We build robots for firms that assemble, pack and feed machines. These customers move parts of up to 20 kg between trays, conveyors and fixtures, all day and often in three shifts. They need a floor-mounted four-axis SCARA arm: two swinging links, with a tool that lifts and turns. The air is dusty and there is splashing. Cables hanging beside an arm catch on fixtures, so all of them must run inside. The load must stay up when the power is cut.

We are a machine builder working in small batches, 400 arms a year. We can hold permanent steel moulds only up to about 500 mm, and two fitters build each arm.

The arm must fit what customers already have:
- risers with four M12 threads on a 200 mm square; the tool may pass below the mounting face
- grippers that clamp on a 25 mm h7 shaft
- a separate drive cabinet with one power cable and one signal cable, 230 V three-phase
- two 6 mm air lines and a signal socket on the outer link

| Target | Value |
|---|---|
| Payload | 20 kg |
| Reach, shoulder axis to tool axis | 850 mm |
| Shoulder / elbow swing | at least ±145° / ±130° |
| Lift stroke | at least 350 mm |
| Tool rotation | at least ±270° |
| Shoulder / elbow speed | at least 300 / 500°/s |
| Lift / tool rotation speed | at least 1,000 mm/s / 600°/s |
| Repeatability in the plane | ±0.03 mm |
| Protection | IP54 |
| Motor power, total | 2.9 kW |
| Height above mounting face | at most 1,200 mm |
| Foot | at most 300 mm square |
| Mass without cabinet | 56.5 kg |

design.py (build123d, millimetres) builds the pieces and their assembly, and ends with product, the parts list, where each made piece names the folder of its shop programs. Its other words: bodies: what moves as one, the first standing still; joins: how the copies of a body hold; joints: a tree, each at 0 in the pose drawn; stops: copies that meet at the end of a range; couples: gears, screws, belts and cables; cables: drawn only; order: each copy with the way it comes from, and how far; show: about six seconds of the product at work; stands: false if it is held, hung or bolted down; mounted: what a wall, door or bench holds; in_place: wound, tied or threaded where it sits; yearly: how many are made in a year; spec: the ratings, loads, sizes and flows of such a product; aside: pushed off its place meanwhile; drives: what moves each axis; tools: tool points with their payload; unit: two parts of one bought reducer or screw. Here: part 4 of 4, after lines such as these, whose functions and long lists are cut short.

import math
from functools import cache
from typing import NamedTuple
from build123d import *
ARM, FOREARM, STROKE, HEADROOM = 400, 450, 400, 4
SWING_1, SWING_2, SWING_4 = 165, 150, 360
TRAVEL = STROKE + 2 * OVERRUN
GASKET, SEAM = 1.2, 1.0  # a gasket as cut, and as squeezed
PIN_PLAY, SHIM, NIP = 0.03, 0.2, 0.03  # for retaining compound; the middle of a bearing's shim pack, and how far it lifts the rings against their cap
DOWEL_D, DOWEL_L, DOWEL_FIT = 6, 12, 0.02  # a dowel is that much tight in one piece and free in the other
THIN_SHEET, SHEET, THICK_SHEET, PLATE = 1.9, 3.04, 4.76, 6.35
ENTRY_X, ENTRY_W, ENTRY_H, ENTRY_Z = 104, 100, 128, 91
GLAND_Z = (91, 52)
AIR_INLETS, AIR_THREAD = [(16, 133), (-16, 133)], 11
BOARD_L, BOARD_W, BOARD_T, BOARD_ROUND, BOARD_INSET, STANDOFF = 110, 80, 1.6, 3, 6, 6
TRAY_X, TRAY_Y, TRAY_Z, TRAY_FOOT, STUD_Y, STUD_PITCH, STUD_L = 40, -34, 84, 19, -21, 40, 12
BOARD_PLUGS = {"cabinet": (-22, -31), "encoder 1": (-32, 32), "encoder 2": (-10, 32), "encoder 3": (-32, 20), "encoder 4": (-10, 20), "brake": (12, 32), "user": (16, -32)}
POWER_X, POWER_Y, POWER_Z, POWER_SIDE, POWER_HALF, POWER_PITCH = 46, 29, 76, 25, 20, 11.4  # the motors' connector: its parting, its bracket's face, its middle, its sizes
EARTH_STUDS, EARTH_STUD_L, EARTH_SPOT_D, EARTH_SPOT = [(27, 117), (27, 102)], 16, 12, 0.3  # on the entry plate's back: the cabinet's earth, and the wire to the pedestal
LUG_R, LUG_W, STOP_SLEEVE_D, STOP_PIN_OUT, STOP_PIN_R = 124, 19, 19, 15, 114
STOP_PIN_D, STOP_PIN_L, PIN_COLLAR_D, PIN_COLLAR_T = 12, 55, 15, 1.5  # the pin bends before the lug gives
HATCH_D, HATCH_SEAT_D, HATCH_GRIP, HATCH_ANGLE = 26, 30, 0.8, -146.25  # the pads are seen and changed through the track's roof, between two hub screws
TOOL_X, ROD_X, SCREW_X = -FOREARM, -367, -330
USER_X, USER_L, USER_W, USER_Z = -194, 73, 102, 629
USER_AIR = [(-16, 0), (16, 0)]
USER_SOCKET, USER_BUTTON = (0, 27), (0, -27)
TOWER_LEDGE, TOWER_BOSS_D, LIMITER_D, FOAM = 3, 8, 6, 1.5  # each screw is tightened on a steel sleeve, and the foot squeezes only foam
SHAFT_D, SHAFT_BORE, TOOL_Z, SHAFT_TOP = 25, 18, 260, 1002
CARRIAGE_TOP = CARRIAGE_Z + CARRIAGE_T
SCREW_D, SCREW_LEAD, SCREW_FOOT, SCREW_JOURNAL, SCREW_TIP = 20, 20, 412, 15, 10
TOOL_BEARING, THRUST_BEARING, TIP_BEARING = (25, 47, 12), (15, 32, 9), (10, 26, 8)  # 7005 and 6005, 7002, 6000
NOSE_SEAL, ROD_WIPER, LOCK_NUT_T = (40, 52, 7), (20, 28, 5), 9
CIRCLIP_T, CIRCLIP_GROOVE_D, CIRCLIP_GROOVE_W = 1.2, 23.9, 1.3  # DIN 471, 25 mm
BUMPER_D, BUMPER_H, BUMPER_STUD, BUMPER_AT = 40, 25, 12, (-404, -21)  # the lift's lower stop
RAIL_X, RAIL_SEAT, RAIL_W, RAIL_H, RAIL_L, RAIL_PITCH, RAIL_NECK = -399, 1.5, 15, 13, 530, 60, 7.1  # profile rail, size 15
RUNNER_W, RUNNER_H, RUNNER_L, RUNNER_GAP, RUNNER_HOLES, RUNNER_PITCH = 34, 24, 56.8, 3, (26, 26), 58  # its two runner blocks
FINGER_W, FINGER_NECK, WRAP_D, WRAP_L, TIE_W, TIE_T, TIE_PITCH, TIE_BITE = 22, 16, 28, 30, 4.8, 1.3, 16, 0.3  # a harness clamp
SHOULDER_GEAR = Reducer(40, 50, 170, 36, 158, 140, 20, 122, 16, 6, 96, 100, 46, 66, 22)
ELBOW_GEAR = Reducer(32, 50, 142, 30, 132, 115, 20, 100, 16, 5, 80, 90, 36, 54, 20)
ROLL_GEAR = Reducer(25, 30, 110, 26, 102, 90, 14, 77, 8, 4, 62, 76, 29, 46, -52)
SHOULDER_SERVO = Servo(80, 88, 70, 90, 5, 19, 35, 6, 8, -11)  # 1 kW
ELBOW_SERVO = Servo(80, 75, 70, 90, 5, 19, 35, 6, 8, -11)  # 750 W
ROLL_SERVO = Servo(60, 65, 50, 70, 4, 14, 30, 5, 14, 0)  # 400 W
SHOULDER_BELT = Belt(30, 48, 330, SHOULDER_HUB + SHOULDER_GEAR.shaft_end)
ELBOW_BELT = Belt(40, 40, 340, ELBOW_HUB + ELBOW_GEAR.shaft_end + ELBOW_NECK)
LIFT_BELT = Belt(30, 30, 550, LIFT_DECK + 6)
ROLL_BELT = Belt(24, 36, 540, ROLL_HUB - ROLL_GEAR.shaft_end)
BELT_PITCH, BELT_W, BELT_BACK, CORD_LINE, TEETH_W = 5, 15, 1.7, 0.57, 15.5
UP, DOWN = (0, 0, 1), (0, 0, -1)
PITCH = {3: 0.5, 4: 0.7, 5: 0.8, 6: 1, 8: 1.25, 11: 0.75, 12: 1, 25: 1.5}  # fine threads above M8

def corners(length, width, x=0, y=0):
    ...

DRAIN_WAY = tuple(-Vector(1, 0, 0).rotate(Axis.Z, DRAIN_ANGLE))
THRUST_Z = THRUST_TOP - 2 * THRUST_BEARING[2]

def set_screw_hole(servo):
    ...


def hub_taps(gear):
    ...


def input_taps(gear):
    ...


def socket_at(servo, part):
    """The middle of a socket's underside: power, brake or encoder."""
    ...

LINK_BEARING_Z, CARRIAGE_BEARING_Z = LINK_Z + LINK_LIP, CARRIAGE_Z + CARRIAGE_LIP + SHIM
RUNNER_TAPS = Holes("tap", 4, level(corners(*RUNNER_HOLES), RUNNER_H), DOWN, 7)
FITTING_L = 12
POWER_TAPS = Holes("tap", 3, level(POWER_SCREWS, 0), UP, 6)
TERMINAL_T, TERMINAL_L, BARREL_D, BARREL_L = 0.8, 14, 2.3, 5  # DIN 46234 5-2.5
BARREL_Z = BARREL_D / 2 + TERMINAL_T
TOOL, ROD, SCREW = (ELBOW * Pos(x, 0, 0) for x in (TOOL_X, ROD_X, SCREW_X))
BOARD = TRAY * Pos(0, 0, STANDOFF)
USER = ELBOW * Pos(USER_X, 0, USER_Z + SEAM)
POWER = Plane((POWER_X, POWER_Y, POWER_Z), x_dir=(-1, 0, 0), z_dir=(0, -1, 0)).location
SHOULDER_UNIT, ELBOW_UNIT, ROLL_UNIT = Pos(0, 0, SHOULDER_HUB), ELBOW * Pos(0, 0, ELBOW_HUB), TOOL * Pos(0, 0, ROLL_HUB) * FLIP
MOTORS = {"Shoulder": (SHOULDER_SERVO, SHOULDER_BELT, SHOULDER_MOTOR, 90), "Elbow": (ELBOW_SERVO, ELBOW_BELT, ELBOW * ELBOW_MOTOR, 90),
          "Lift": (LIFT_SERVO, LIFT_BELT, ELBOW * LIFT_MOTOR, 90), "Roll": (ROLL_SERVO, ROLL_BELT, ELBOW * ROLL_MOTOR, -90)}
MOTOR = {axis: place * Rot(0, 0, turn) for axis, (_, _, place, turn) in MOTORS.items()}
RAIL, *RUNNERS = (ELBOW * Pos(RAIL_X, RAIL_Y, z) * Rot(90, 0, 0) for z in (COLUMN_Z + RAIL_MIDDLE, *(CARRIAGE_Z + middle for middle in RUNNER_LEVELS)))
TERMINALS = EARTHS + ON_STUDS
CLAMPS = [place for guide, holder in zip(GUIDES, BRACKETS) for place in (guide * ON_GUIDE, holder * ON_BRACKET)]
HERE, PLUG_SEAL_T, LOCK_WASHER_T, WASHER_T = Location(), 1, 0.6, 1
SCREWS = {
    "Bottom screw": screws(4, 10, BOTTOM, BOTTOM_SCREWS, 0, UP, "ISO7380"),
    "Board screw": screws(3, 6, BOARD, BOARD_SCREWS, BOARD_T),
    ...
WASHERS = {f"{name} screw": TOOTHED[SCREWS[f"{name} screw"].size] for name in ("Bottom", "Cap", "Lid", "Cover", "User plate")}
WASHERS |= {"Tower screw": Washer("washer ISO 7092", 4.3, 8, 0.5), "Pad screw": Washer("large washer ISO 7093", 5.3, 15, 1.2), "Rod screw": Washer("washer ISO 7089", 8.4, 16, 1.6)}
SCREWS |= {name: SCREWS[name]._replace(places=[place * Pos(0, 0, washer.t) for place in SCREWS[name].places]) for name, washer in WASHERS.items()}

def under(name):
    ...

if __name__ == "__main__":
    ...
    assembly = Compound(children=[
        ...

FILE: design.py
        *under("User plate screw"),  # User plate washer
        *under("Tower screw"),  # Tower washer
        *under("Pad screw"),  # Pad washer
        *under("Rod screw"),  # Rod washer
    ])


# ---------------------------------------------------------------- harness
# Each joint's bundle is laid straight at mid-range and clamped at both ends of a loop, in which it twists:
# 165 degrees each way in 0.63 m at the shoulder (260 degrees a metre), 150 in 0.45 m at the elbow (335); all leads are rated for 360
LEADS = {"power": (6, "orange rubber"), "encoder": (4.5, "green rubber"), "air": (6, "blue plastic"), "brake": (4, "black rubber"), "user": (5.5, "grey rubber"), "earth": (3.5, "green rubber")}
# The lanes of the bundles, seen from above where they leave the upper clamps
SHOULDER_LANES = {"power 1": (1.6, -3.3), "power 2": (-4, -6.6), "power 3": (-7.5, -1.8), "power 4": (-6.5, 4.2), "encoder 1": (3.7, 1.5), "encoder 2": (7.7, 3.6), "encoder 3": (0.9, -8.4),
                  "encoder 4": (-2.6, -0.1), "air 1": (7.4, -2.1), "air 2": (3.6, 6.9), "brake": (-0.1, 3.4), "user": (-2.1, 7.7), "earth": (5.5, -6.6)}
ELBOW_LANES = {"power 2": (6.2, -3.2), "power 3": (1.4, -6.8), "power 4": (-4.3, -5.5), "encoder 2": (-6.3, 4.4), "encoder 3": (7.5, 1.8), "encoder 4": (-0.5, -2),
               "air 1": (-1.7, 6.8), "air 2": (2.4, 2.4), "brake": (-2.7, 1.9), "user": (-7.2, -0.5), "earth": (6, 5.6)}
LOOP_R, LOOP_LOW, SLACK_Y, SLACK_Z, SHOULDER_ARCH, ELBOW_ARCH, BEAM_LOW = 34, 22, 72, 40, 398, 623, 288
PANEL_UNDER = USER.position.Z + THICK_SHEET - FITTING_L


def bends(d, *way):
    """(body, point, heading) along corners (body, point) or (body, point, bend radius)."""
    points, rows = [Vector(row[1]) for row in way], []
    for k, (body, _, *radius) in enumerate(way):
        a = (points[max(k, 1)] - points[max(k, 1) - 1]).normalized()
        b = (points[k + 1] - points[k]).normalized() if 0 < k < len(way) - 1 else a
        reach = (radius[0] if radius else 3.1 * d) * math.tan(math.radians(a.get_angle(b)) / 2)
        rows += [(body, points[k] - a * reach, a), (body, points[k] + b * reach, b)] if reach > 0.5 else [(body, points[k], a)]
    return rows


def backward(rows):
    return [(body, point, -heading) for body, point, heading in reversed(rows)]


def cable(d, finish, rows):
    kept = [row for k, row in enumerate(rows) if not k or (row[1] - rows[k - 1][1]).length > 0.5]
    return {"d": d, "finish": finish, "through": [[body, [round(v, 2) for v in point], [round(v, 3) for v in heading]] for body, point, heading in kept]}


def in_lane(lane, way):
    """A lead beside a bundle's middle."""
    middle, side, rows = bends(0, *way), Vector(*lane), []
    for (was, last, before), (body, point, heading) in zip(middle[:1] + middle, middle):
        if before.cross(heading).length > 1e-6:
            side = side.rotate(Axis((0, 0, 0), before.cross(heading)), before.get_angle(heading))
        if body != was:
            turn = 90 if body == "base" else -90
            spin = Vector(UP) * math.radians(turn) / (point - last).length
            rows[-1] = (was, last + side, (before + spin.cross(side)).normalized())
            side = side.rotate(Axis.Z, turn)
            heading = (heading + spin.cross(side)).normalized()
        rows.append((body, point + side, heading))
    return rows


def over_shoulder(name):
    """From the upper clamp over an arch, down the axis, round a loop to the pedestal's clamp, and on round the slack by which the entry plate draws out."""
    (x, y, z), (_, outlet_y, outlet_z) = CLAMPS[0].position, CLAMPS[1].position
    rear, arch = -math.sqrt(4 * LOOP_R**2 - x**2), outlet_y / 2
    pedestal = [(0, 0, LOOP_LOW), (x, rear, LOOP_LOW), (x, rear, z), (x, y - TIE_PITCH / 2, z), (x, y + TIE_PITCH / 2, z), (x, SLACK_Y, z), (x, SLACK_Y, SLACK_Z), (x + LOOP_R, SLACK_Y, SLACK_Z)]
    return in_lane(SHOULDER_LANES[name], [*(("arm", (0, outlet_y, outlet_z + up)) for up in (-WRAP_L / 2, TIE_PITCH / 2)),
                                          ("arm", (0, outlet_y, SHOULDER_ARCH), arch), ("arm", (0, 0, SHOULDER_ARCH), arch), *(("base", p, LOOP_R) for p in pedestal)])


def into_beam(name):
    _, y, z = CLAMPS[1].position
    return in_lane(SHOULDER_LANES[name], [("arm", (0, y, z - WRAP_L / 2)), ("arm", (0, y, BEAM_LOW), LOOP_R), ("arm", (0, y + 2 * LOOP_R, BEAM_LOW + 4))])


def over_elbow(name):
    """From the forearm's clamp over an arch, down the axis, and through the first arm's clamp."""
    (_, y, z), (x, _, outlet_z) = CLAMPS[2].position, CLAMPS[3].position
    return in_lane(ELBOW_LANES[name], [*(("forearm", (x, ARM, outlet_z + up)) for up in (-WRAP_L / 2, TIE_PITCH / 2)),
                                       ("forearm", (x, ARM, ELBOW_ARCH), -x / 2), ("forearm", (0, ARM, ELBOW_ARCH), -x / 2),
                                       ("arm", (0, ARM, z), LOOP_R), ("arm", (0, y + TIE_PITCH / 2, z)), ("arm", (0, y - WRAP_L, z))])


def branch(name, end, ahead, *points):
    """A lead leaves a bundle's end: that far straight on, and then along corners."""
    body, point, heading = end
    return bends(LEADS[name.split()[0]][0], (body, point), (body, point + heading * ahead), *((body, p) for p in points))[1:]


def plug(axis, part):
    return (MOTOR[axis] * Pos(*socket_at(MOTORS[axis][0], part))).position


def board_plug(name):
    return (BOARD * Pos(*BOARD_PLUGS[name], BOARD_T)).position


def power_pole(name, side):
    """Where a motor's cable meets the connector: side is 1 on the socket, -1 on the plug."""
    return (POWER * Pos(side * POWER_HALF, *corners(POWER_PITCH, POWER_PITCH, 0, POWER_SIDE / 2)[int(name[-1]) - 1])).position


def into_terminal(k, out=14):
    return [(TERMINALS[k] * Pos(TERMINAL_L + u, 0, LOCK_WASHER_T + BARREL_Z)).position for u in (out, 0)]


INLET_RISE = {"air 1": 77, "air 2": 61}  # the x at which each tube rises to its inlet


def in_pedestal(name):
    """From the loop of slack to the board, the motors' connector, an air inlet or the earth screw."""
    end = over_shoulder(name)[-1]
    start, y, _ = end[1]
    if name in BOARD_PLUGS:
        goal = board_plug(name)
        x, way = goal.X, [(goal.X, y, goal.Z)] * (goal.Z > TRAY_Z) + [goal]
    elif name in INLET_RISE:
        x, (inlet_y, inlet_z) = INLET_RISE[name], AIR_INLETS[name == "air 2"]
        way = [(x, y, inlet_z), (ENTRY_X - 35, inlet_y, inlet_z), (ENTRY_X - 10, inlet_y, inlet_z)]
    else:
        way = into_terminal(1, 24) if name == "earth" else [power_pole(name, 1) - Vector(19, 0, 0), power_pole(name, 1)]
        x = way[0].X
    return branch(name, end, x - start, *way)


IN_SHOULDER = {"power 1": (24, 37), "encoder 1": (34, -10), "earth": (43, 20)}  # how far each lead drops from the clamp, and how far outward it swings


def in_shoulder(name):
    """From the shoulder's clamp to its motor, or to the first arm's earth screw."""
    end = backward(over_shoulder(name))[-1]
    drop, out = IN_SHOULDER[name]
    z = end[1].Z - drop
    if name == "earth":
        way = into_terminal(3, 24)
    else:
        goal = plug("Shoulder", name.split()[0])
        way = [Vector(goal.X, goal.Y, z), goal]
    return branch(name, end, drop, (way[0].X + out, end[1].Y, z), *way)


FOREARM_GOALS = {**{f"{part} {k}": plug(axis, part) for k, axis in enumerate(MOTORS, 1) if k > 1 for part in ("power", "encoder")}, "brake": plug("Lift", "brake"),
                 **{name: Vector(USER_X + x, ARM + y, PANEL_UNDER) for name, (x, y) in (("air 1", USER_AIR[0]), ("air 2", USER_AIR[1]), ("user", USER_SOCKET))}}
# How far each lead drops from the clamp, and how far to the side it passes the motors
IN_FOREARM = {"power 2": (20, 44), "encoder 2": (32, 49), "power 3": (48, 77), "encoder 3": (40, 72), "brake": (45, 34), "power 4": (39, -56), "encoder 4": (31, -61),
              "air 1": (49, -60), "air 2": (46, -72), "user": (49, -54), "earth": (44, 40)}


def in_forearm(name):
    """From the forearm's clamp round the motors; the squared way to the user plate leaves slack to lift it out."""
    end, (drop, side) = backward(over_elbow(name))[-1], IN_FOREARM[name]
    z, y = end[1].Z - drop, ARM + side
    if name == "earth":
        way = into_terminal(4, 30)
    else:
        goal = FOREARM_GOALS[name]
        way = [(goal.X, y, z), goal - Vector(0, 0, 22), goal] if goal.Z - z > 70 else [(goal.X, goal.Y, z), goal]
    return branch(name, end, drop, (end[1].X, y, z), *way)


def lead(name):
    """A lead of the harness, from its motor or the user plate down to the pedestal."""
    upper = backward(in_forearm(name)) + over_elbow(name) + backward(into_beam(name)) if name in FOREARM_GOALS else backward(in_shoulder(name))
    return cable(*LEADS[name.split()[0]], upper + over_shoulder(name) + in_pedestal(name))


def from_gland(d, *points):
    return bends(d, *(("base", p) for p in points))


def supply_cables():
    """The cabinet's two cables. Their sheaths end behind the glands: one parts into the four motors' cores and the earth, the other into three bunches of signal cores."""
    power, signal = (Vector(ENTRY_X - 1, 0, z) for z in GLAND_Z)
    sheaths = [cable(d, finish, from_gland(d, end + Vector(41, 0, 0), end)) for d, finish, end in ((15, "orange rubber", power), (9.5, "grey rubber", signal))]
    poles, lead_out = [power_pole(f"power {k}", -1) for k in (1, 2, 3, 4)], Vector(9, 0, 0)
    pins = [board_plug("cabinet") + Vector(x, 0, 0) for x in (-10, 0, 10)]
    turn, barrel = into_terminal(5, 21)
    return [*sheaths, *(cable(5, "black rubber", from_gland(5, power, power - lead_out, pole + lead_out, pole)) for pole in poles),
            *(cable(4.5, "grey rubber", from_gland(4.5, signal, (pin.X, 0, pin.Z), pin)) for pin in pins),
            cable(*LEADS["earth"], from_gland(3.5, power, (80, -4, 93), (80, turn.Y, turn.Z), turn, barrel))]


def plate_earth():
    """From the entry plate's second stud, round a loop of slack by which the plate draws out, to the pedestal."""
    (bend, start), (turn, barrel) = into_terminal(6, 11), into_terminal(0)
    slack = [(81, bend.Y, bend.Z), (81, 44, bend.Z), (81, 44, 26), (60, 58, 26), (60, 58, 96), (turn.X, turn.Y, 124)]
    return cable(*LEADS["earth"], from_gland(3.5, start, bend, *slack, turn, barrel))


def earth_wires():
    """From the entry plate to the pedestal, on to the first arm, and from there to the forearm."""
    turn, barrel = into_terminal(2, 32)
    onward = bends(3.5, *(("arm", p) for p in (barrel, turn, (turn.X, 20, BEAM_LOW), (turn.X, 90, BEAM_LOW), into_beam("earth")[-1][1], into_beam("earth")[-1][1] + Vector(0, 20, 2))))
    return [plate_earth(), lead("earth"), cable(*LEADS["earth"], onward + backward(over_elbow("earth")) + in_forearm("earth"))]


def button_lead():
    """Two cores of the user lead run on from the socket to the brake release button."""
    (x, start), (_, end) = USER_SOCKET, USER_BUTTON
    way = [(USER_X + x + 4, ARM + y, PANEL_UNDER - drop) for y, drop in ((start, 0), (start, 12), (end, 12), (end, 0))]
    return cable(3, "black rubber", bends(3, *(("forearm", p) for p in way)))


# ---------------------------------------------------------------- product
def every(*names):
    return [f"{name}-{k + 1}" for name in names for k in range(len(SCREWS[name].places) if name in SCREWS else 1)]


def washer_name(name):
    return name.replace("screw", "washer")


def with_washers(*names):
    return [copy for name in names for screw_copy in every(name) for copy in (screw_copy, washer_name(screw_copy))]


def some(name, *numbers):
    return [f"{name}-{k}" for k in numbers]


def made(name, material, finish, **more):
    return {name: {"folder": name.lower().replace(" ", "_"), "material": material, "finish": finish, **more}}


def bought(name, what, grams, finish="steel", material="steel", **more):
    return {name: {"bought": what, "grams": grams, "finish": finish, "material": material, **more}}


def taps(holes):
    return [{"male": False, "d": holes.d, "pitch": PITCH[holes.d], "from": list(p), "to": list(Vector(p) + Vector(holes.way) * holes.depth)} for p in holes.at]


def thread(male, d, pitch, z0, z1):
    return [{"male": male, "d": d, "pitch": pitch, "from": [0, 0, z0], "to": [0, 0, z1]}]


def reducer_parts(axis, gear, grams):
    what = f"hollow strain wave reducer size {gear.size}, {gear.ratio}:1, with crossed roller bearing"
    return {**bought(f"{axis} flexspline", what, round(grams * 0.45)), **bought(f"{axis} circular spline", what, round(grams * 0.35), threads=taps(hub_taps(gear))),
            **bought(f"{axis} wave generator", what, round(grams * 0.2), threads=taps(input_taps(gear)))}


def servo_parts(axis, what, grams):
    return {**bought(f"{axis} stator", what, round(grams * 0.72), "black paint", "aluminium"), **bought(f"{axis} rotor", what, round(grams * 0.28) - 110),
            **bought(f"{axis} encoder", what, 110, "dark grey plastic", "PBT-GF30")}


def stock_pulley(name, teeth, bore, grams, *holes):
    what = f"timing pulley HTD 5M, {teeth} teeth, for {BELT_W} mm belt, two flanges, bore {bore} with keyway"
    return bought(name, what, grams, "aluminium", "aluminium", threads=[row for h in holes for row in taps(h)])


def put(what, way=UP, travel=60):
    return {"put": [what] if isinstance(what, str) else what, "from": list(way), "travel": travel}


def fasten(name, *numbers, reach=4):
    """Screws go in along their own axis."""
    place = SCREWS[name].places[numbers[0] - 1 if numbers else 0]
    return put(some(name, *numbers) if numbers else every(name), Plane(place).z_dir, SCREWS[name].length + reach)


def fasten_on_washers(name, *numbers, reach=4):
    step = fasten(name, *numbers, reach=reach)
    return [{**step, "put": [washer_name(copy) for copy in step["put"]]}, step]


def group(name, way, travel, *steps):
    return [{"group": name, "steps": list(steps)}, put(f"@{name}", way, travel)]


def reducer(axis):
    return every(f"{axis} flexspline", f"{axis} circular spline", f"{axis} wave generator")


def bearing(name, k):
    return [f"{name} bearing inner ring-{k}", f"{name} bearing outer ring-{k}"]


def earth_parts(*numbers):
    return [f"Earth {part}-{k}" for part in ("washer", "terminal", "screw") for k in numbers]


def terminal_steps(*numbers):
    way = Plane(TERMINALS[numbers[0] - 1]).z_dir
    return [put(some("Earth washer", *numbers), way, 12), put(some("Earth terminal", *numbers), way, 12)]


def earth_steps(*numbers):
    return [*terminal_steps(*numbers), fasten("Earth screw", *numbers)]


def pulley_steps(axis):
    return [put(f"{axis} pulley-1", UP, 200), fasten(f"{axis} pulley screw")]


def sleeve_steps(axis, k):
    return [put(f"Sleeve bracket-{k}", UP, 200), fasten(f"{axis} bracket screw"), put(f"Cable sleeve-{k}", UP, 260), fasten(f"{axis} sleeve screw")]


def belt_step(axis):
    """An endless belt is worked over the pulleys' flanges while it is slack."""
    return {"put": [f"{axis} belt-1"], "in_place": "threaded"}


def motor_steps(axis, pulley, plate, *more, before_screws=()):
    unit = every(f"{axis} stator", f"{axis} rotor", f"{axis} encoder") + ["Lift brake-1"] * (axis == "Lift")
    return [*group(f"{axis} drive", UP, 200, put(unit), put(pulley, DOWN, 40), fasten(f"{axis} set screw"), put(plate, DOWN, 45), fasten(f"{axis} motor screw", reach=125), *more),
            *before_screws, put(some("Plate washer", *PLATE_WASHERS[axis]), UP, 20), fasten(f"{axis} plate screw")]


def collar_steps(k, way, travel):
    return [put(f"Shaft collar-{k}", way, travel), fasten("Collar screw", k)]


def hinge(name, parent, child, place, **more):
    return {"name": name, "type": "hinge", "on": parent, "moves": child, "at": list(place.position), "axis": list(UP), **more}


WHITE, CASTING, BAR, PANEL, STEEL_SHEET, NBR = "white paint", "aluminium A356", "aluminium 6061-T6", "aluminium 5052-H32", "steel DC01", "rubber NBR"
LIFT_MOTOR_NAME = "AC servo motor 750 W 230 V 2.39 Nm, 80 mm flange, with 24 V holding brake 3.2 Nm and absolute encoder"
LIFT_RANGE = [HEADROOM - TRAVEL, HEADROOM]  # buffer to buffer; the controller keeps to the stroke between, whose end is 137.5 below the mounting face
RAIL_NAME, CONNECTOR_NAME = f"profile rail guide size 15, rail {RAIL_L} long, with two runner blocks", "latching connector, 16 poles, 600 V 23 A"
PAIR_NAME = "sealed angular contact ball bearing 7005, 25 x 47 x 12, one of a pair ground back to back for light preload"
THRUST_NAME = "sealed angular contact ball bearing 7002, 15 x 32 x 9, one of a pair ground back to back for light preload"
BALL_SCREW_NAME = "ball screw 20 x 20, C5, with preloaded nut, ends machined"
WRAPS = [*some("Shoulder harness wrap", 1, 2), *some("Elbow harness wrap", 1, 2)]
FINGERS = ["Harness guide-1", "Sleeve bracket-1", "Harness guide-2", "Sleeve bracket-2"]
PLATE_WASHERS = dict(zip(MOTORS, (range(1, 5), range(5, 8), range(8, 11), range(11, 14))))

product = {
    "name": "Four-axis SCARA robot, 20 kg, 850 mm",
    "yearly": 400,
    "pieces": {
        **made("Pedestal", CASTING, WHITE), **made("First arm", CASTING, WHITE), **made("Shoulder lid", CASTING, WHITE),
        **made("Forearm frame", CASTING, WHITE), **made("Forearm cover", CASTING, WHITE), **made("Tower", "ABS", "white plastic"),
        **made("Elbow cap", BAR, WHITE), **made("Nose housing", BAR, "#2fb0bc paint"), **made("Link plate", BAR, "#96968f paint"),
        **made("Entry plate", PANEL, WHITE), **made("User plate", PANEL, WHITE),
        **{k: v for name in ("Bottom plate", "Board tray", "Connector bracket", "Sleeve bracket", "Harness guide", "Carriage cap", "Bearing retainer") for k, v in made(name, STEEL_SHEET, "zinc steel").items()},
        **{k: v for name in ("Shoulder motor plate", "Forearm motor plate", "Roll motor plate", "Shoulder pulley", "Elbow pulley", "Roll pulley",
                             "Carriage", "Column foot", "Column bar", "Column stay", "Column bridge") for k, v in made(name, BAR, "aluminium").items()},
        **{k: v for name in ("Bottom", "Entry", "Lid", "Cap", "Forearm", "User") for k, v in made(f"{name} gasket", NBR, "light grey rubber").items()},
        **made("Tower gasket", "foam", "light grey rubber"), **made("Stop pad", "rubber", "yellow rubber"), **made("Stop pin", "steel C45", "zinc steel"),
        **made("Buffer", NBR, "black rubber"), **made("Cable sleeve", "acetal (POM)", "black plastic"), **made("Nut adapter", "steel C45", "blackened steel"),
        **made("Stop block", "steel C45", "blackened steel"), **made("Shaft collar", "steel C45", "blackened steel"),
        **made("Guide rod", "hardened shaft steel", "steel"), **made("Interface board", "FR4", "green plastic"),
        **reducer_parts("Shoulder", SHOULDER_GEAR, 6200), **reducer_parts("Elbow", ELBOW_GEAR, 3600), **reducer_parts("Roll", ROLL_GEAR, 1600),
        **servo_parts("Shoulder", "AC servo motor 1 kW 230 V 3.18 Nm, 80 mm flange, with absolute encoder", 2700),
        **servo_parts("Elbow", "AC servo motor 750 W 230 V 2.39 Nm, 80 mm flange, with absolute encoder", 2200),
        **servo_parts("Lift", LIFT_MOTOR_NAME, 2200), **bought("Lift brake", LIFT_MOTOR_NAME, 700, "black paint"),
        **servo_parts("Roll", "AC servo motor 400 W 230 V 1.27 Nm, top speed 6000 rpm, 60 mm flange, with absolute encoder", 1100),
        **{k: v for axis, (_, belt, *_) in MOTORS.items() for k, v in bought(f"{axis} belt", f"timing belt HTD {belt.length}-5M-{BELT_W}", round(belt.length * 0.06), "black rubber", "rubber").items()},
        **stock_pulley("Motor pulley 30", SHOULDER_BELT.small, SHOULDER_SERVO.shaft_d, 90, set_screw_hole(SHOULDER_SERVO)),
        **stock_pulley("Motor pulley 40", ELBOW_BELT.small, ELBOW_SERVO.shaft_d, 160, set_screw_hole(ELBOW_SERVO)),
        **stock_pulley("Motor pulley 24", ROLL_BELT.small, ROLL_SERVO.shaft_d, 60, set_screw_hole(ROLL_SERVO)), **stock_pulley("Screw pulley", LIFT_BELT.large, SCREW_JOURNAL, 80),
        **bought("Lift rail", RAIL_NAME, 660), **bought("Runner block", RAIL_NAME, 150, threads=taps(RUNNER_TAPS)),
        **bought("Bumper", f"polyurethane buffer {BUMPER_D} x {BUMPER_H}, 80 Shore A, with M8 stud", 62, "yellow rubber", "rubber", threads=thread(True, 8, PITCH[8], 0, -BUMPER_STUD)),
        **bought("Stop sleeve", f"polyurethane tube {STOP_PIN_D} x {STOP_SLEEVE_D}, 95 Shore A, {STOP_PIN_OUT - PIN_COLLAR_T} long", 3, "white plastic", "rubber"),
        **bought("Hatch plug", f"rubber blanking plug for a {HATCH_D} mm hole", 3.5, "black rubber", NBR),
        **bought("Tower sleeve", f"steel spacer sleeve 4.3 x {LIMITER_D} x {SEAM + TOWER_LEDGE:g}", 0.4, "zinc steel"),
        **bought("Ball screw", BALL_SCREW_NAME, 1350, threads=thread(True, SCREW_JOURNAL, 1, 0, THRUST_Z - SCREW_FOOT + 1)), **bought("Ball nut", BALL_SCREW_NAME, 380),
        **bought("Spline shaft", "hollow ball spline 25 with flanged nut and end seals", 1330, threads=thread(True, SHAFT_D, 1.5, CARRIAGE_TOP - TOOL_Z - 2, SHAFT_TOP - TOOL_Z)),
        **bought("Spline nut", "hollow ball spline 25 with flanged nut and end seals", 480), **bought("Circlip", f"circlip DIN 471 {SHAFT_D} x {CIRCLIP_T}", 2, "blackened steel", "spring steel", flexible=True),
        **bought("Shaft lock nut", "lock nut KMK 5, M25 x 1.5, with integral locking", 35, threads=thread(False, SHAFT_D, 1.5, 0, LOCK_NUT_T)),
        **bought("Screw lock nut", "lock nut KMK 2, M15 x 1, with integral locking", 19, threads=thread(False, SCREW_JOURNAL, 1, 0, LOCK_NUT_T)),
        **bought("Carriage shim", f"shim ring DIN 988, 37 x 47 x {SHIM}", 1), **bought("Thrust shim", f"shim ring DIN 988, 22 x 32 x {SHIM}", 0.7),
        **{f"{name} bearing {part} ring": {"bought": what} for name, what in (("Tool", "BEARING 6005"), ("Tip", "BEARING 6000")) for part in ("inner", "outer")},
        **bought("Carriage bearing inner ring", PAIR_NAME, 28), **bought("Carriage bearing outer ring", PAIR_NAME, 50),
        **bought("Thrust bearing inner ring", THRUST_NAME, 10), **bought("Thrust bearing outer ring", THRUST_NAME, 20),
        **bought("Linear bush", "linear ball bush LM20UU", 87),
        **bought("Rod wiper", "rod wiper seal 20 x 28 x 5", 2, "black rubber", NBR), **bought("Nose seal", "radial shaft seal 40 x 52 x 7", 9, "black rubber", NBR),
        **bought("Shoulder seal", "V-ring seal V-180L", 22, "black rubber", NBR), **bought("Elbow seal", "V-ring seal V-150L", 18, "black rubber", NBR),
        **bought("Plug seal", "bonded seal washer 8.7 x 16 x 1", 1, "blackened steel"),
        **bought("Shaft plug", f"press-in sealing cap DIN 443, {SHAFT_BORE} mm", 3, "zinc steel"),
        **bought("Earth washer", "toothed lock washer DIN 6798 A 5.3", 0.3, "zinc steel"), **bought("Earth terminal", "crimp ring terminal DIN 46234 5-2.5", 0.9, "nickel", "copper"),
        **bought("Cable tie", f"cable tie {TIE_W} x 160", 1, "black plastic", "PA6"),
        **{k: v for axis in ("Shoulder", "Elbow") for k, v in bought(f"{axis} harness wrap", f"silicone rubber tape, {WRAP_L} wide", 9, "black rubber", "silicone").items()},
        **bought("Power socket", CONNECTOR_NAME, 20, "black plastic", "PA6", threads=taps(POWER_TAPS)), **bought("Power plug", CONNECTOR_NAME, 18, "black plastic", "PA6"),
        **bought("Cable gland", "cable gland M25 x 1.5, IP68, for cable of 9 to 17 mm", 22, "white plastic", "PA6", threads=thread(True, 25, 1.5, 0, -8)),
        **bought("Air fitting", "push-in bulkhead union M11 x 0.75 for 6 mm tube", 9, "nickel", "brass", threads=thread(True, AIR_THREAD, PITCH[AIR_THREAD], 0, -7)),
        **bought("User socket", "panel socket M12 x 1, 8 poles, 30 V 2 A", 12, "nickel", "brass", threads=thread(True, 12, 1, 0, -7)),
        **bought("Brake release button", "flush push button M12 x 1, 24 V 2 A, IP65", 10, "nickel", "brass", threads=thread(True, 12, 1, 0, -7)),
        "Standoff": {"bought": f"STANDOFF M3x{STANDOFF}"}, "Tray stud": {"bought": f"STUD M4x{STUD_L}"}, "Tray nut": {"bought": "ISO4032 M4"}, "Plate washer": {"bought": "ISO7089 M5"},
        "Earth stud": {"bought": f"STUD M5x{EARTH_STUD_L}"}, "Earth nut": {"bought": "ISO4032 M5"}, "Dowel": {"bought": f"ISO2338 {DOWEL_D}x{DOWEL_L}"},

        **{k: v for name, w in WASHERS.items() for k, v in bought(washer_name(name), f"{w.what} {w.bore}", round((w.d**2 - w.bore**2) * w.t * 0.006, 2), "zinc steel").items()},
        # Screws are set with medium threadlocker, except those on toothed washers, which must conduct, and the tower's, whose ABS it would crack
        # Glands, fittings and panel parts seal with thread sealant, the nose housing's joint with sealing compound that stays soft
        **{name: {"bought": f"{s.standard} M{s.size}x{s.length}", "finish": "zinc steel"} for name, s in SCREWS.items()},
    },
    "bodies": {
        "base": ["Pedestal-1"],
        "arm": [*every("First arm", "Stop pin", "Stop sleeve", "Shoulder circular spline", "Shoulder hub screw", "Shoulder lid", "Lid gasket", "Purge plug", "Shoulder stator", "Shoulder encoder",
                       "Shoulder motor plate", "Shoulder motor screw", "Shoulder plate screw", "Shoulder belt", "Shoulder bracket screw", "Shoulder sleeve screw", "Elbow flexspline",
                       "Elbow flange screw", "Stop block", "Stop block screw", "Elbow seal", "Elbow cap", "Cap gasket"), *with_washers("Lid screw", "Cap screw", "Pad screw"),
                "Plug seal-2", "Sleeve bracket-1", "Cable sleeve-1", "Harness guide-2", *some("Guide screw", 3, 4), *WRAPS[1:3], *some("Cable tie", 3, 4, 5, 6),
                *some("Stop pad", 1, 2), *some("Dowel", 1, 2), *some("Plate washer", *PLATE_WASHERS["Shoulder"]), *earth_parts(3, 4)],
        "forearm": [*every("Forearm frame", "Elbow circular spline", "Elbow hub screw", "Keel screw", "Hatch plug", "Forearm gasket", "Forearm cover", "Tower gasket", "Tower",
                           "User plate", "User gasket", "User socket", "Brake release button", "Elbow bracket screw", "Elbow sleeve screw", "Lift brake", "Roll motor plate",
                           *(f"{axis} {part}" for axis in ("Elbow", "Lift", "Roll") for part in ("stator", "encoder", "motor screw", "plate screw", "belt")),
                           "Roll flexspline", "Roll flange screw", "Thrust shim", "Bearing retainer", "Retainer screw", "Column foot", "Pier screw", "Column bar", "Column stay", "Column screw",
                           "Column bridge", "Bridge screw", "Lift rail", "Rail screw", "Bumper", "Tip bearing outer ring", "Nose housing", "Nose screw", "Linear bush", "Rod wiper", "Nose seal"),
                    "Sleeve bracket-2", "Cable sleeve-2", WRAPS[3], *some("Cable tie", 7, 8), *some("Air fitting", 3, 4), *some("Forearm motor plate", 1, 2), *some("Thrust bearing outer ring", 1, 2),
                    *with_washers("Cover screw", "Tower screw", "User plate screw"), *some("Tower sleeve", *range(1, 7)),
                    *some("Dowel", 3, 4), *some("Plate washer", *PLATE_WASHERS["Elbow"], *PLATE_WASHERS["Lift"], *PLATE_WASHERS["Roll"]), *earth_parts(5)],
        "carriage": [*every("Carriage", "Runner screw", "Push screw", "Carriage shim", "Carriage cap", "Carriage screw", "Ball nut", "Ball nut screw", "Guide rod", "Link plate",
                            "Pinch bolt", "Rod set screw", "Tool bearing outer ring"), *with_washers("Rod screw"), *some("Runner block", 1, 2), *some("Carriage bearing outer ring", 1, 2)],
        "tool shaft": [*every("Spline shaft", "Shaft plug", "Shaft lock nut", "Collar screw", "Buffer", "Tool bearing inner ring"), *some("Shaft collar", 1, 2), *some("Circlip", 1, 2),
                       *some("Carriage bearing inner ring", 1, 2)],
        "roll hub": every("Roll circular spline", "Nut adapter", "Roll hub screw", "Spline nut", "Spline nut screw"),
        "lift screw": [*every("Ball screw", "Screw pulley", "Screw lock nut", "Tip bearing inner ring"), *some("Thrust bearing inner ring", 1, 2)],
        **{f"{axis.lower()} input": every(f"{axis} wave generator", f"{axis} pulley", f"{axis} pulley screw") for axis in ("Shoulder", "Elbow", "Roll")},
        **{f"{axis.lower()} rotor": [*every(f"{axis} rotor", f"{axis} set screw"), f"Motor pulley {pulley}"] for axis, pulley in zip(MOTORS, ("30-1", "40-1", "30-2", "24-1"))},
    },
    # Standoffs and studs are self-clinching, the stop pin sits in retaining compound, and the two V-rings are stretched onto their seats
    "joins": [
        *([copy, "Board tray-1", "press"] for copy in some("Standoff", 1, 2, 3, 4)), *([copy, "Entry plate-1", "press"] for copy in some("Tray stud", 1, 2, 3, 4) + some("Earth stud", 1, 2)),
        *([f"Dowel-{k + 1}", seat, "press"] for k, seat in enumerate(["Elbow flexspline-1"] * 2 + ["Column bar-1"] * 2)),
        *([f"Cable tie-{2 * k + j}", held, "tie"] for k, pair in enumerate(zip(WRAPS, FINGERS)) for j in (1, 2) for held in pair),
        ["Stop pin-1", "First arm-1", "glue"], ["Shoulder seal-1", "Pedestal-1", "press"], ["Elbow seal-1", "First arm-1", "press"],
        ["Nose seal-1", "Nose housing-1", "press"], ["Rod wiper-1", "Nose housing-1", "press"],
        ["Tool bearing outer ring-1", "Link plate-1", "press"], ["Tip bearing inner ring-1", "Ball screw-1", "press"],
        *([f"Shaft collar-{k}", "Spline shaft-1", "clamp"] for k in (1, 2)), ["Link plate-1", "Guide rod-1", "clamp"],
        *([copy, "Spline shaft-1", "snap"] for copy in some("Circlip", 1, 2)), ["Shaft plug-1", "Spline shaft-1", "press"],
        ["Buffer-1", "Shaft collar-1", "glue"], ["Hatch plug-1", "Forearm frame-1", "press"],
    ],
    # Shoulder and elbow have the controller's range; a few degrees beyond it, the stop pin's sleeve meets the pedestal's block and a stop pad the forearm's lug
    # They are mastered at their zero marks, the lift where its buffer touches the spline nut, and the roll with the tool end's flat in line with the link plate's side
    "joints": [
        hinge("shoulder", "base", "arm", SHOULDER_UNIT, range=[90 - SWING_1, 90 + SWING_1]),
        hinge("elbow", "arm", "forearm", ELBOW_UNIT, range=[-90 - SWING_2, -90 + SWING_2]),
        {"name": "lift", "type": "slide", "on": "forearm", "moves": "carriage", "at": list((RUNNERS[0] * Pos(0, RUNNER_PITCH / 2, RAIL_H / 2)).position), "axis": list(UP), "range": LIFT_RANGE},
        hinge("roll", "carriage", "tool shaft", TOOL * Pos(0, 0, CARRIAGE_BEARING_Z + TOOL_BEARING[2]), range=[-SWING_4, SWING_4]),
        hinge("roll hub", "forearm", "roll hub", ROLL_UNIT),
        hinge("lift screw", "forearm", "lift screw", SCREW * Pos(0, 0, THRUST_Z + THRUST_BEARING[2])),
        hinge("shoulder input", "arm", "shoulder input", SHOULDER_UNIT), hinge("elbow input", "forearm", "elbow input", ELBOW_UNIT), hinge("roll input", "forearm", "roll input", ROLL_UNIT * Pos(0, 0, -40)),
        *(hinge(f"{axis.lower()} rotor", "arm" if axis == "Shoulder" else "forearm", f"{axis.lower()} rotor", MOTOR[axis]) for axis in MOTORS),
    ],
    "stops": [{"joint": "lift", "at": LIFT_RANGE[0], "between": ["Carriage-1", "Bumper-1"]}, {"joint": "lift", "at": LIFT_RANGE[1], "between": ["Buffer-1", "Spline nut-1"]}],
    "couples": [
        {"follows": "shoulder input", "drive": "shoulder", "ratio": SHOULDER_GEAR.ratio, "between": ["Shoulder wave generator-1", "Shoulder flexspline-1"], "unit": True},
        {"follows": "elbow input", "drive": "elbow", "ratio": ELBOW_GEAR.ratio, "between": ["Elbow wave generator-1", "Elbow flexspline-1"], "unit": True},
        {"follows": "lift screw", "drive": "lift", "ratio": -360 / SCREW_LEAD, "between": ["Ball screw-1", "Ball nut-1"], "unit": True},
        {"follows": "roll hub", "drive": "roll", "ratio": 1, "between": ["Spline nut-1", "Spline shaft-1"], "unit": True},
        {"follows": "roll input", "drive": "roll hub", "ratio": ROLL_GEAR.ratio + 1, "between": ["Roll wave generator-1", "Roll circular spline-1"], "unit": True},
        {"follows": "shoulder rotor", "drive": "shoulder input", "between": ["Motor pulley 30-1", "Shoulder pulley-1"], "belt": "Shoulder belt-1"},
        {"follows": "elbow rotor", "drive": "elbow input", "between": ["Motor pulley 40-1", "Elbow pulley-1"], "belt": "Elbow belt-1"},
        {"follows": "lift rotor", "drive": "lift screw", "between": ["Motor pulley 30-2", "Screw pulley-1"], "belt": "Lift belt-1"},
        {"follows": "roll rotor", "drive": "roll input", "between": ["Motor pulley 24-1", "Roll pulley-1"], "belt": "Roll belt-1"},
    ],
    # No more than motor torque x ratio x efficiency (0.75 strain wave, 0.85 ball screw), nor than the reducer's own rating
    "drives": [
        {"joint": "shoulder", "by": ["Shoulder stator-1", "Shoulder rotor-1"], "rated": 175, "peak": 500, "speed": 353},
        {"joint": "elbow", "by": ["Elbow stator-1", "Elbow rotor-1"], "rated": 88, "peak": 250, "speed": 564},
        {"joint": "lift", "by": ["Lift stator-1", "Lift rotor-1"], "rated": 620, "peak": 1500, "speed": 1120, "brake": True},
        {"joint": "roll", "by": ["Roll stator-1", "Roll rotor-1"], "rated": 27, "peak": 50, "speed": 684},
    ],
    "tools": [{"on": "Spline shaft-1", "at": [TOOL_X, ARM, TOOL_Z], "payload_kg": 20}],
    # Rails, all from the controller's cabinet, whose drives guard their motors against overload, and whose two-channel stop circuit cuts the drives and drops the brake:
    #   230 V three-phase, one sheathed cable through the upper gland -> power plug and socket: drive 1 -> power 1 -> shoulder motor, 6.5 A (23 A peak);
    #     drive 2 -> power 2 -> elbow motor, 4.8 A (17 A); drive 3 -> power 3 -> lift motor, 4.8 A (17 A); drive 4 -> power 4 -> roll motor, 2.8 A (10 A)
    #   Earth, 2.5 mm2, in that cable -> entry plate -> pedestal -> first arm -> forearm frame; each end of each wire has its own terminal, on its own stud or screw and a bare seat;
    #     lid, cap, cover, bottom and user plate are bonded by their screws, through toothed washers and bare threads
    #   24 V 0.2 A, lower gland -> the interface board's converter -> 5 V 0.6 A -> encoder 1 to 4, each with its data pair to its drive; 3.6 V backup from the board's lithium cell
    #   24 V 0.5 A for the brake alone, its plus switched by one stop channel and its return by the other, lower gland -> interface board -> two-core lead -> brake
    #   The release button only signals the controller, which opens the brake while the enabling switch is held, with the lift motor's windings shorted so that the load sinks slowly
    #   24 V 1 A user signals, lower gland -> interface board -> user socket; air at 6 bar, entry plate -> air 1 and 2 -> user plate
    # Each lead is drawn to the socket that its keyed, latching plug goes into
    "cables": [*supply_cables(), *earth_wires(), *(lead(name) for name in SHOULDER_LANES if name != "earth"), button_lead()],
    # The harness is drawn through the sleeves, plugged in and tied to its four open clamps before bottom and entry plates, cap, lid and cover go on
    # Both pulleys of the lift have two flanges, so its belt goes on with the motor plate unscrewed and pushed toward the ball screw
    # The lift belt is changed with the bridge off and the nut run down from the carriage, the roll belt with the column lifted off its piers
    # The lift is aligned to the spline shaft. Pier, ball nut, rod, pinch and bridge screws go in loose; with the carriage run to the bottom the piers are tightened,
    # then the nut, the rod and the link plate; with it run to the top, the bridge
    "order": [
        put("Pedestal-1"), *earth_steps(1, 2), put("Harness guide-1", DOWN, 20), fasten("Guide screw", 1, 2),
        put(reducer("Shoulder"), UP, 80), fasten("Shoulder flange screw"), put("Shoulder seal-1"), put("Plug seal-1", -Vector(DRAIN_WAY), 12), fasten("Drain plug"),
        *group("first arm", UP, 80, put("First arm-1"), *group("stop pin", DOWN, 45, put("Stop pin-1"), put("Stop sleeve-1")),
               put("Plug seal-2", (0, -1, 0), 12), fasten("Purge plug"), {"put": ["Harness guide-2"], "path": [[0, 0, 5], [0, 67, 0], [0, 0, 120]]}, fasten("Guide screw", 3, 4)), fasten("Shoulder hub screw"),
        *pulley_steps("Shoulder"), *motor_steps("Shoulder", "Motor pulley 30-1", "Shoulder motor plate-1", belt_step("Shoulder")), *sleeve_steps("Shoulder", 1), *earth_steps(3, 4),
        put(reducer("Elbow"), UP, 80), fasten("Elbow flange screw"), put(some("Dowel", 1, 2), UP, 20), put("Elbow seal-1"),
        *group("stop", UP, 30, put("Stop block-1"), put(some("Stop pad", 1, 2), UP, 30), *fasten_on_washers("Pad screw")), fasten("Stop block screw"),
        *group("frame", UP, 80, put("Forearm frame-1"), put("Hatch plug-1", UP, 90), fasten("Keel screw")), fasten("Elbow hub screw"),
        *pulley_steps("Elbow"), *motor_steps("Elbow", "Motor pulley 40-1", "Forearm motor plate-1", belt_step("Elbow")), *sleeve_steps("Elbow", 2), *earth_steps(5),
        put(reducer("Roll"), UP, 120), fasten("Roll flange screw"), *pulley_steps("Roll"),
        put("Nut adapter-1", DOWN), fasten("Roll hub screw"), put(["Spline nut-1", "Spline shaft-1"], DOWN, 620), fasten("Spline nut screw"), put("Circlip-1", UP, 45),
        put("Thrust shim-1", UP, 110), put(bearing("Thrust", 1), UP, 110), put(bearing("Thrust", 2), UP, 110), put("Bearing retainer-1", UP, 100), fasten("Retainer screw"),
        *group("lift screw", UP, 130, put(["Ball screw-1", "Ball nut-1"]), put(bearing("Tip", 1), UP, 20), put("Screw pulley-1", DOWN)), put("Screw lock nut-1", DOWN, 20),
        *motor_steps("Lift", "Motor pulley 30-2", "Forearm motor plate-2", before_screws=[belt_step("Lift")]), *motor_steps("Roll", "Motor pulley 24-1", "Roll motor plate-1"), belt_step("Roll"),
        *group("column", UP, 560, put("Column bar-1"), put(some("Dowel", 3, 4), DOWN, 15), put(["Lift rail-1", *some("Runner block", 1, 2)], (0, -1, 0), 20),
               fasten("Rail screw", *range(1, 8)), {**fasten("Rail screw", 8, 9), "aside": {copy: [0, 0, -2 * RAIL_PITCH] for copy in some("Runner block", 1, 2)}},
               put("Carriage-1", (0, -1, 0), 40), fasten("Push screw"), fasten("Runner screw"),
               put("Column foot-1", DOWN, 20), put("Column stay-1", (0, -1, 0), 30), fasten("Column screw"), put("Bumper-1", UP, 20)), fasten("Pier screw"), fasten("Ball nut screw"),
        put("Carriage shim-1", UP, 60), put(bearing("Carriage", 1), UP, 60), put(bearing("Carriage", 2), UP, 50), put("Shaft lock nut-1", UP, 40), put("Shaft plug-1", UP, 30),
        put("Carriage cap-1"), fasten("Carriage screw"), put("Guide rod-1", DOWN, 600), *fasten_on_washers("Rod screw"), put("Column bridge-1"), fasten("Bridge screw"),
        *group("nose", DOWN, 180, put("Nose housing-1"), put(["Nose seal-1", "Rod wiper-1"]), put("Linear bush-1")), fasten("Nose screw"),
        *group("top stop", DOWN, 90, put("Shaft collar-1"), put("Buffer-1", UP, 10)), fasten("Collar screw", 1),
        *group("link", DOWN, 80, put("Link plate-1"), put(bearing("Tool", 1), UP, 30)), fasten("Pinch bolt"), fasten("Rod set screw"), put("Circlip-2", DOWN, 50), *collar_steps(2, DOWN, 60),
        {"put": WRAPS, "in_place": "wound"}, {"put": some("Cable tie", *range(1, 9)), "in_place": "tied"},
        *group("bottom", DOWN, 40, put("Bottom plate-1"), put("Bottom gasket-1")), *fasten_on_washers("Bottom screw"),
        *group("entry", (1, 0, 0), 140, put("Entry plate-1"), put(some("Tray stud", 1, 2, 3, 4) + some("Earth stud", 1, 2), (1, 0, 0), 20), put(some("Cable gland", 1, 2), (1, 0, 0), 15),
               put(some("Air fitting", 1, 2), (-1, 0, 0), 15), put("Entry gasket-1", (-1, 0, 0), 20), *terminal_steps(6, 7), put(some("Earth nut", 1, 2), (-1, 0, 0), 12),
               *group("tray", (-1, 0, 0), 20, put("Board tray-1"), put(some("Standoff", 1, 2, 3, 4), (0, -1, 0), 10)), put(some("Tray nut", 1, 2), (-1, 0, 0), 10),
               put("Interface board-1", (0, 1, 0), 30), fasten("Board screw"), put("Connector bracket-1", (-1, 0, 0), 20), put(some("Tray nut", 3, 4), (-1, 0, 0), 10),
               put(["Power socket-1", "Power plug-1"], (-1, 0, 0), 50), fasten("Socket screw")),
        fasten("Entry screw"),
        *group("cap", DOWN, 80, put("Elbow cap-1"), put("Cap gasket-1")), *fasten_on_washers("Cap screw"),
        put("Lid gasket-1"), put("Shoulder lid-1"), *fasten_on_washers("Lid screw"),
        put("Forearm gasket-1", UP, 540), put("Forearm cover-1", UP, 540), *fasten_on_washers("Cover screw", 1, 2, 3, 4, 5, 6, 7, 9, 10, reach=75),
        *({"put": [copy], "path": [[0, 0, -60], [0, -40, 0]]} for copy in ("Cover washer-8", "Cover screw-8")),  # it stands over the first arm; the elbow is swung to free it for the driver
        put("User gasket-1"), *group("user plate", UP, 30, put("User plate-1"), put([*some("Air fitting", 3, 4), "User socket-1", "Brake release button-1"], UP, 15)), *fasten_on_washers("User plate screw"),
        put("Tower gasket-1", UP, 400), put("Tower-1", UP, 400), put(some("Tower sleeve", *range(1, 7)), UP, 10), *fasten_on_washers("Tower screw"),
    ],
    "show": [
        {"move": {"shoulder": 70, "elbow": -50}, "seconds": 1},
        {"move": {"lift": -250}, "seconds": 0.6}, {"move": {"lift": -20}, "seconds": 0.6},
        {"move": {"shoulder": 170, "elbow": -150, "roll": 180}, "seconds": 1.3},
        {"move": {"lift": -250}, "seconds": 0.6}, {"move": {"roll": 270}, "seconds": 0.4}, {"move": {"lift": 0}, "seconds": 0.6},
        {"move": {"shoulder": 0, "elbow": 0, "roll": 0}, "seconds": 1.3},
    ],
    "stands": False,
    "mounted": ["Pedestal-1"],
    "spec": {"grams": 56500, "ip": 54, "volts": 230, "watts": 2900, "loads": [{"on": "Spline shaft-1", "newtons": 200, "way": list(DOWN), "at": [TOOL_X, ARM, TOOL_Z]}]},
}
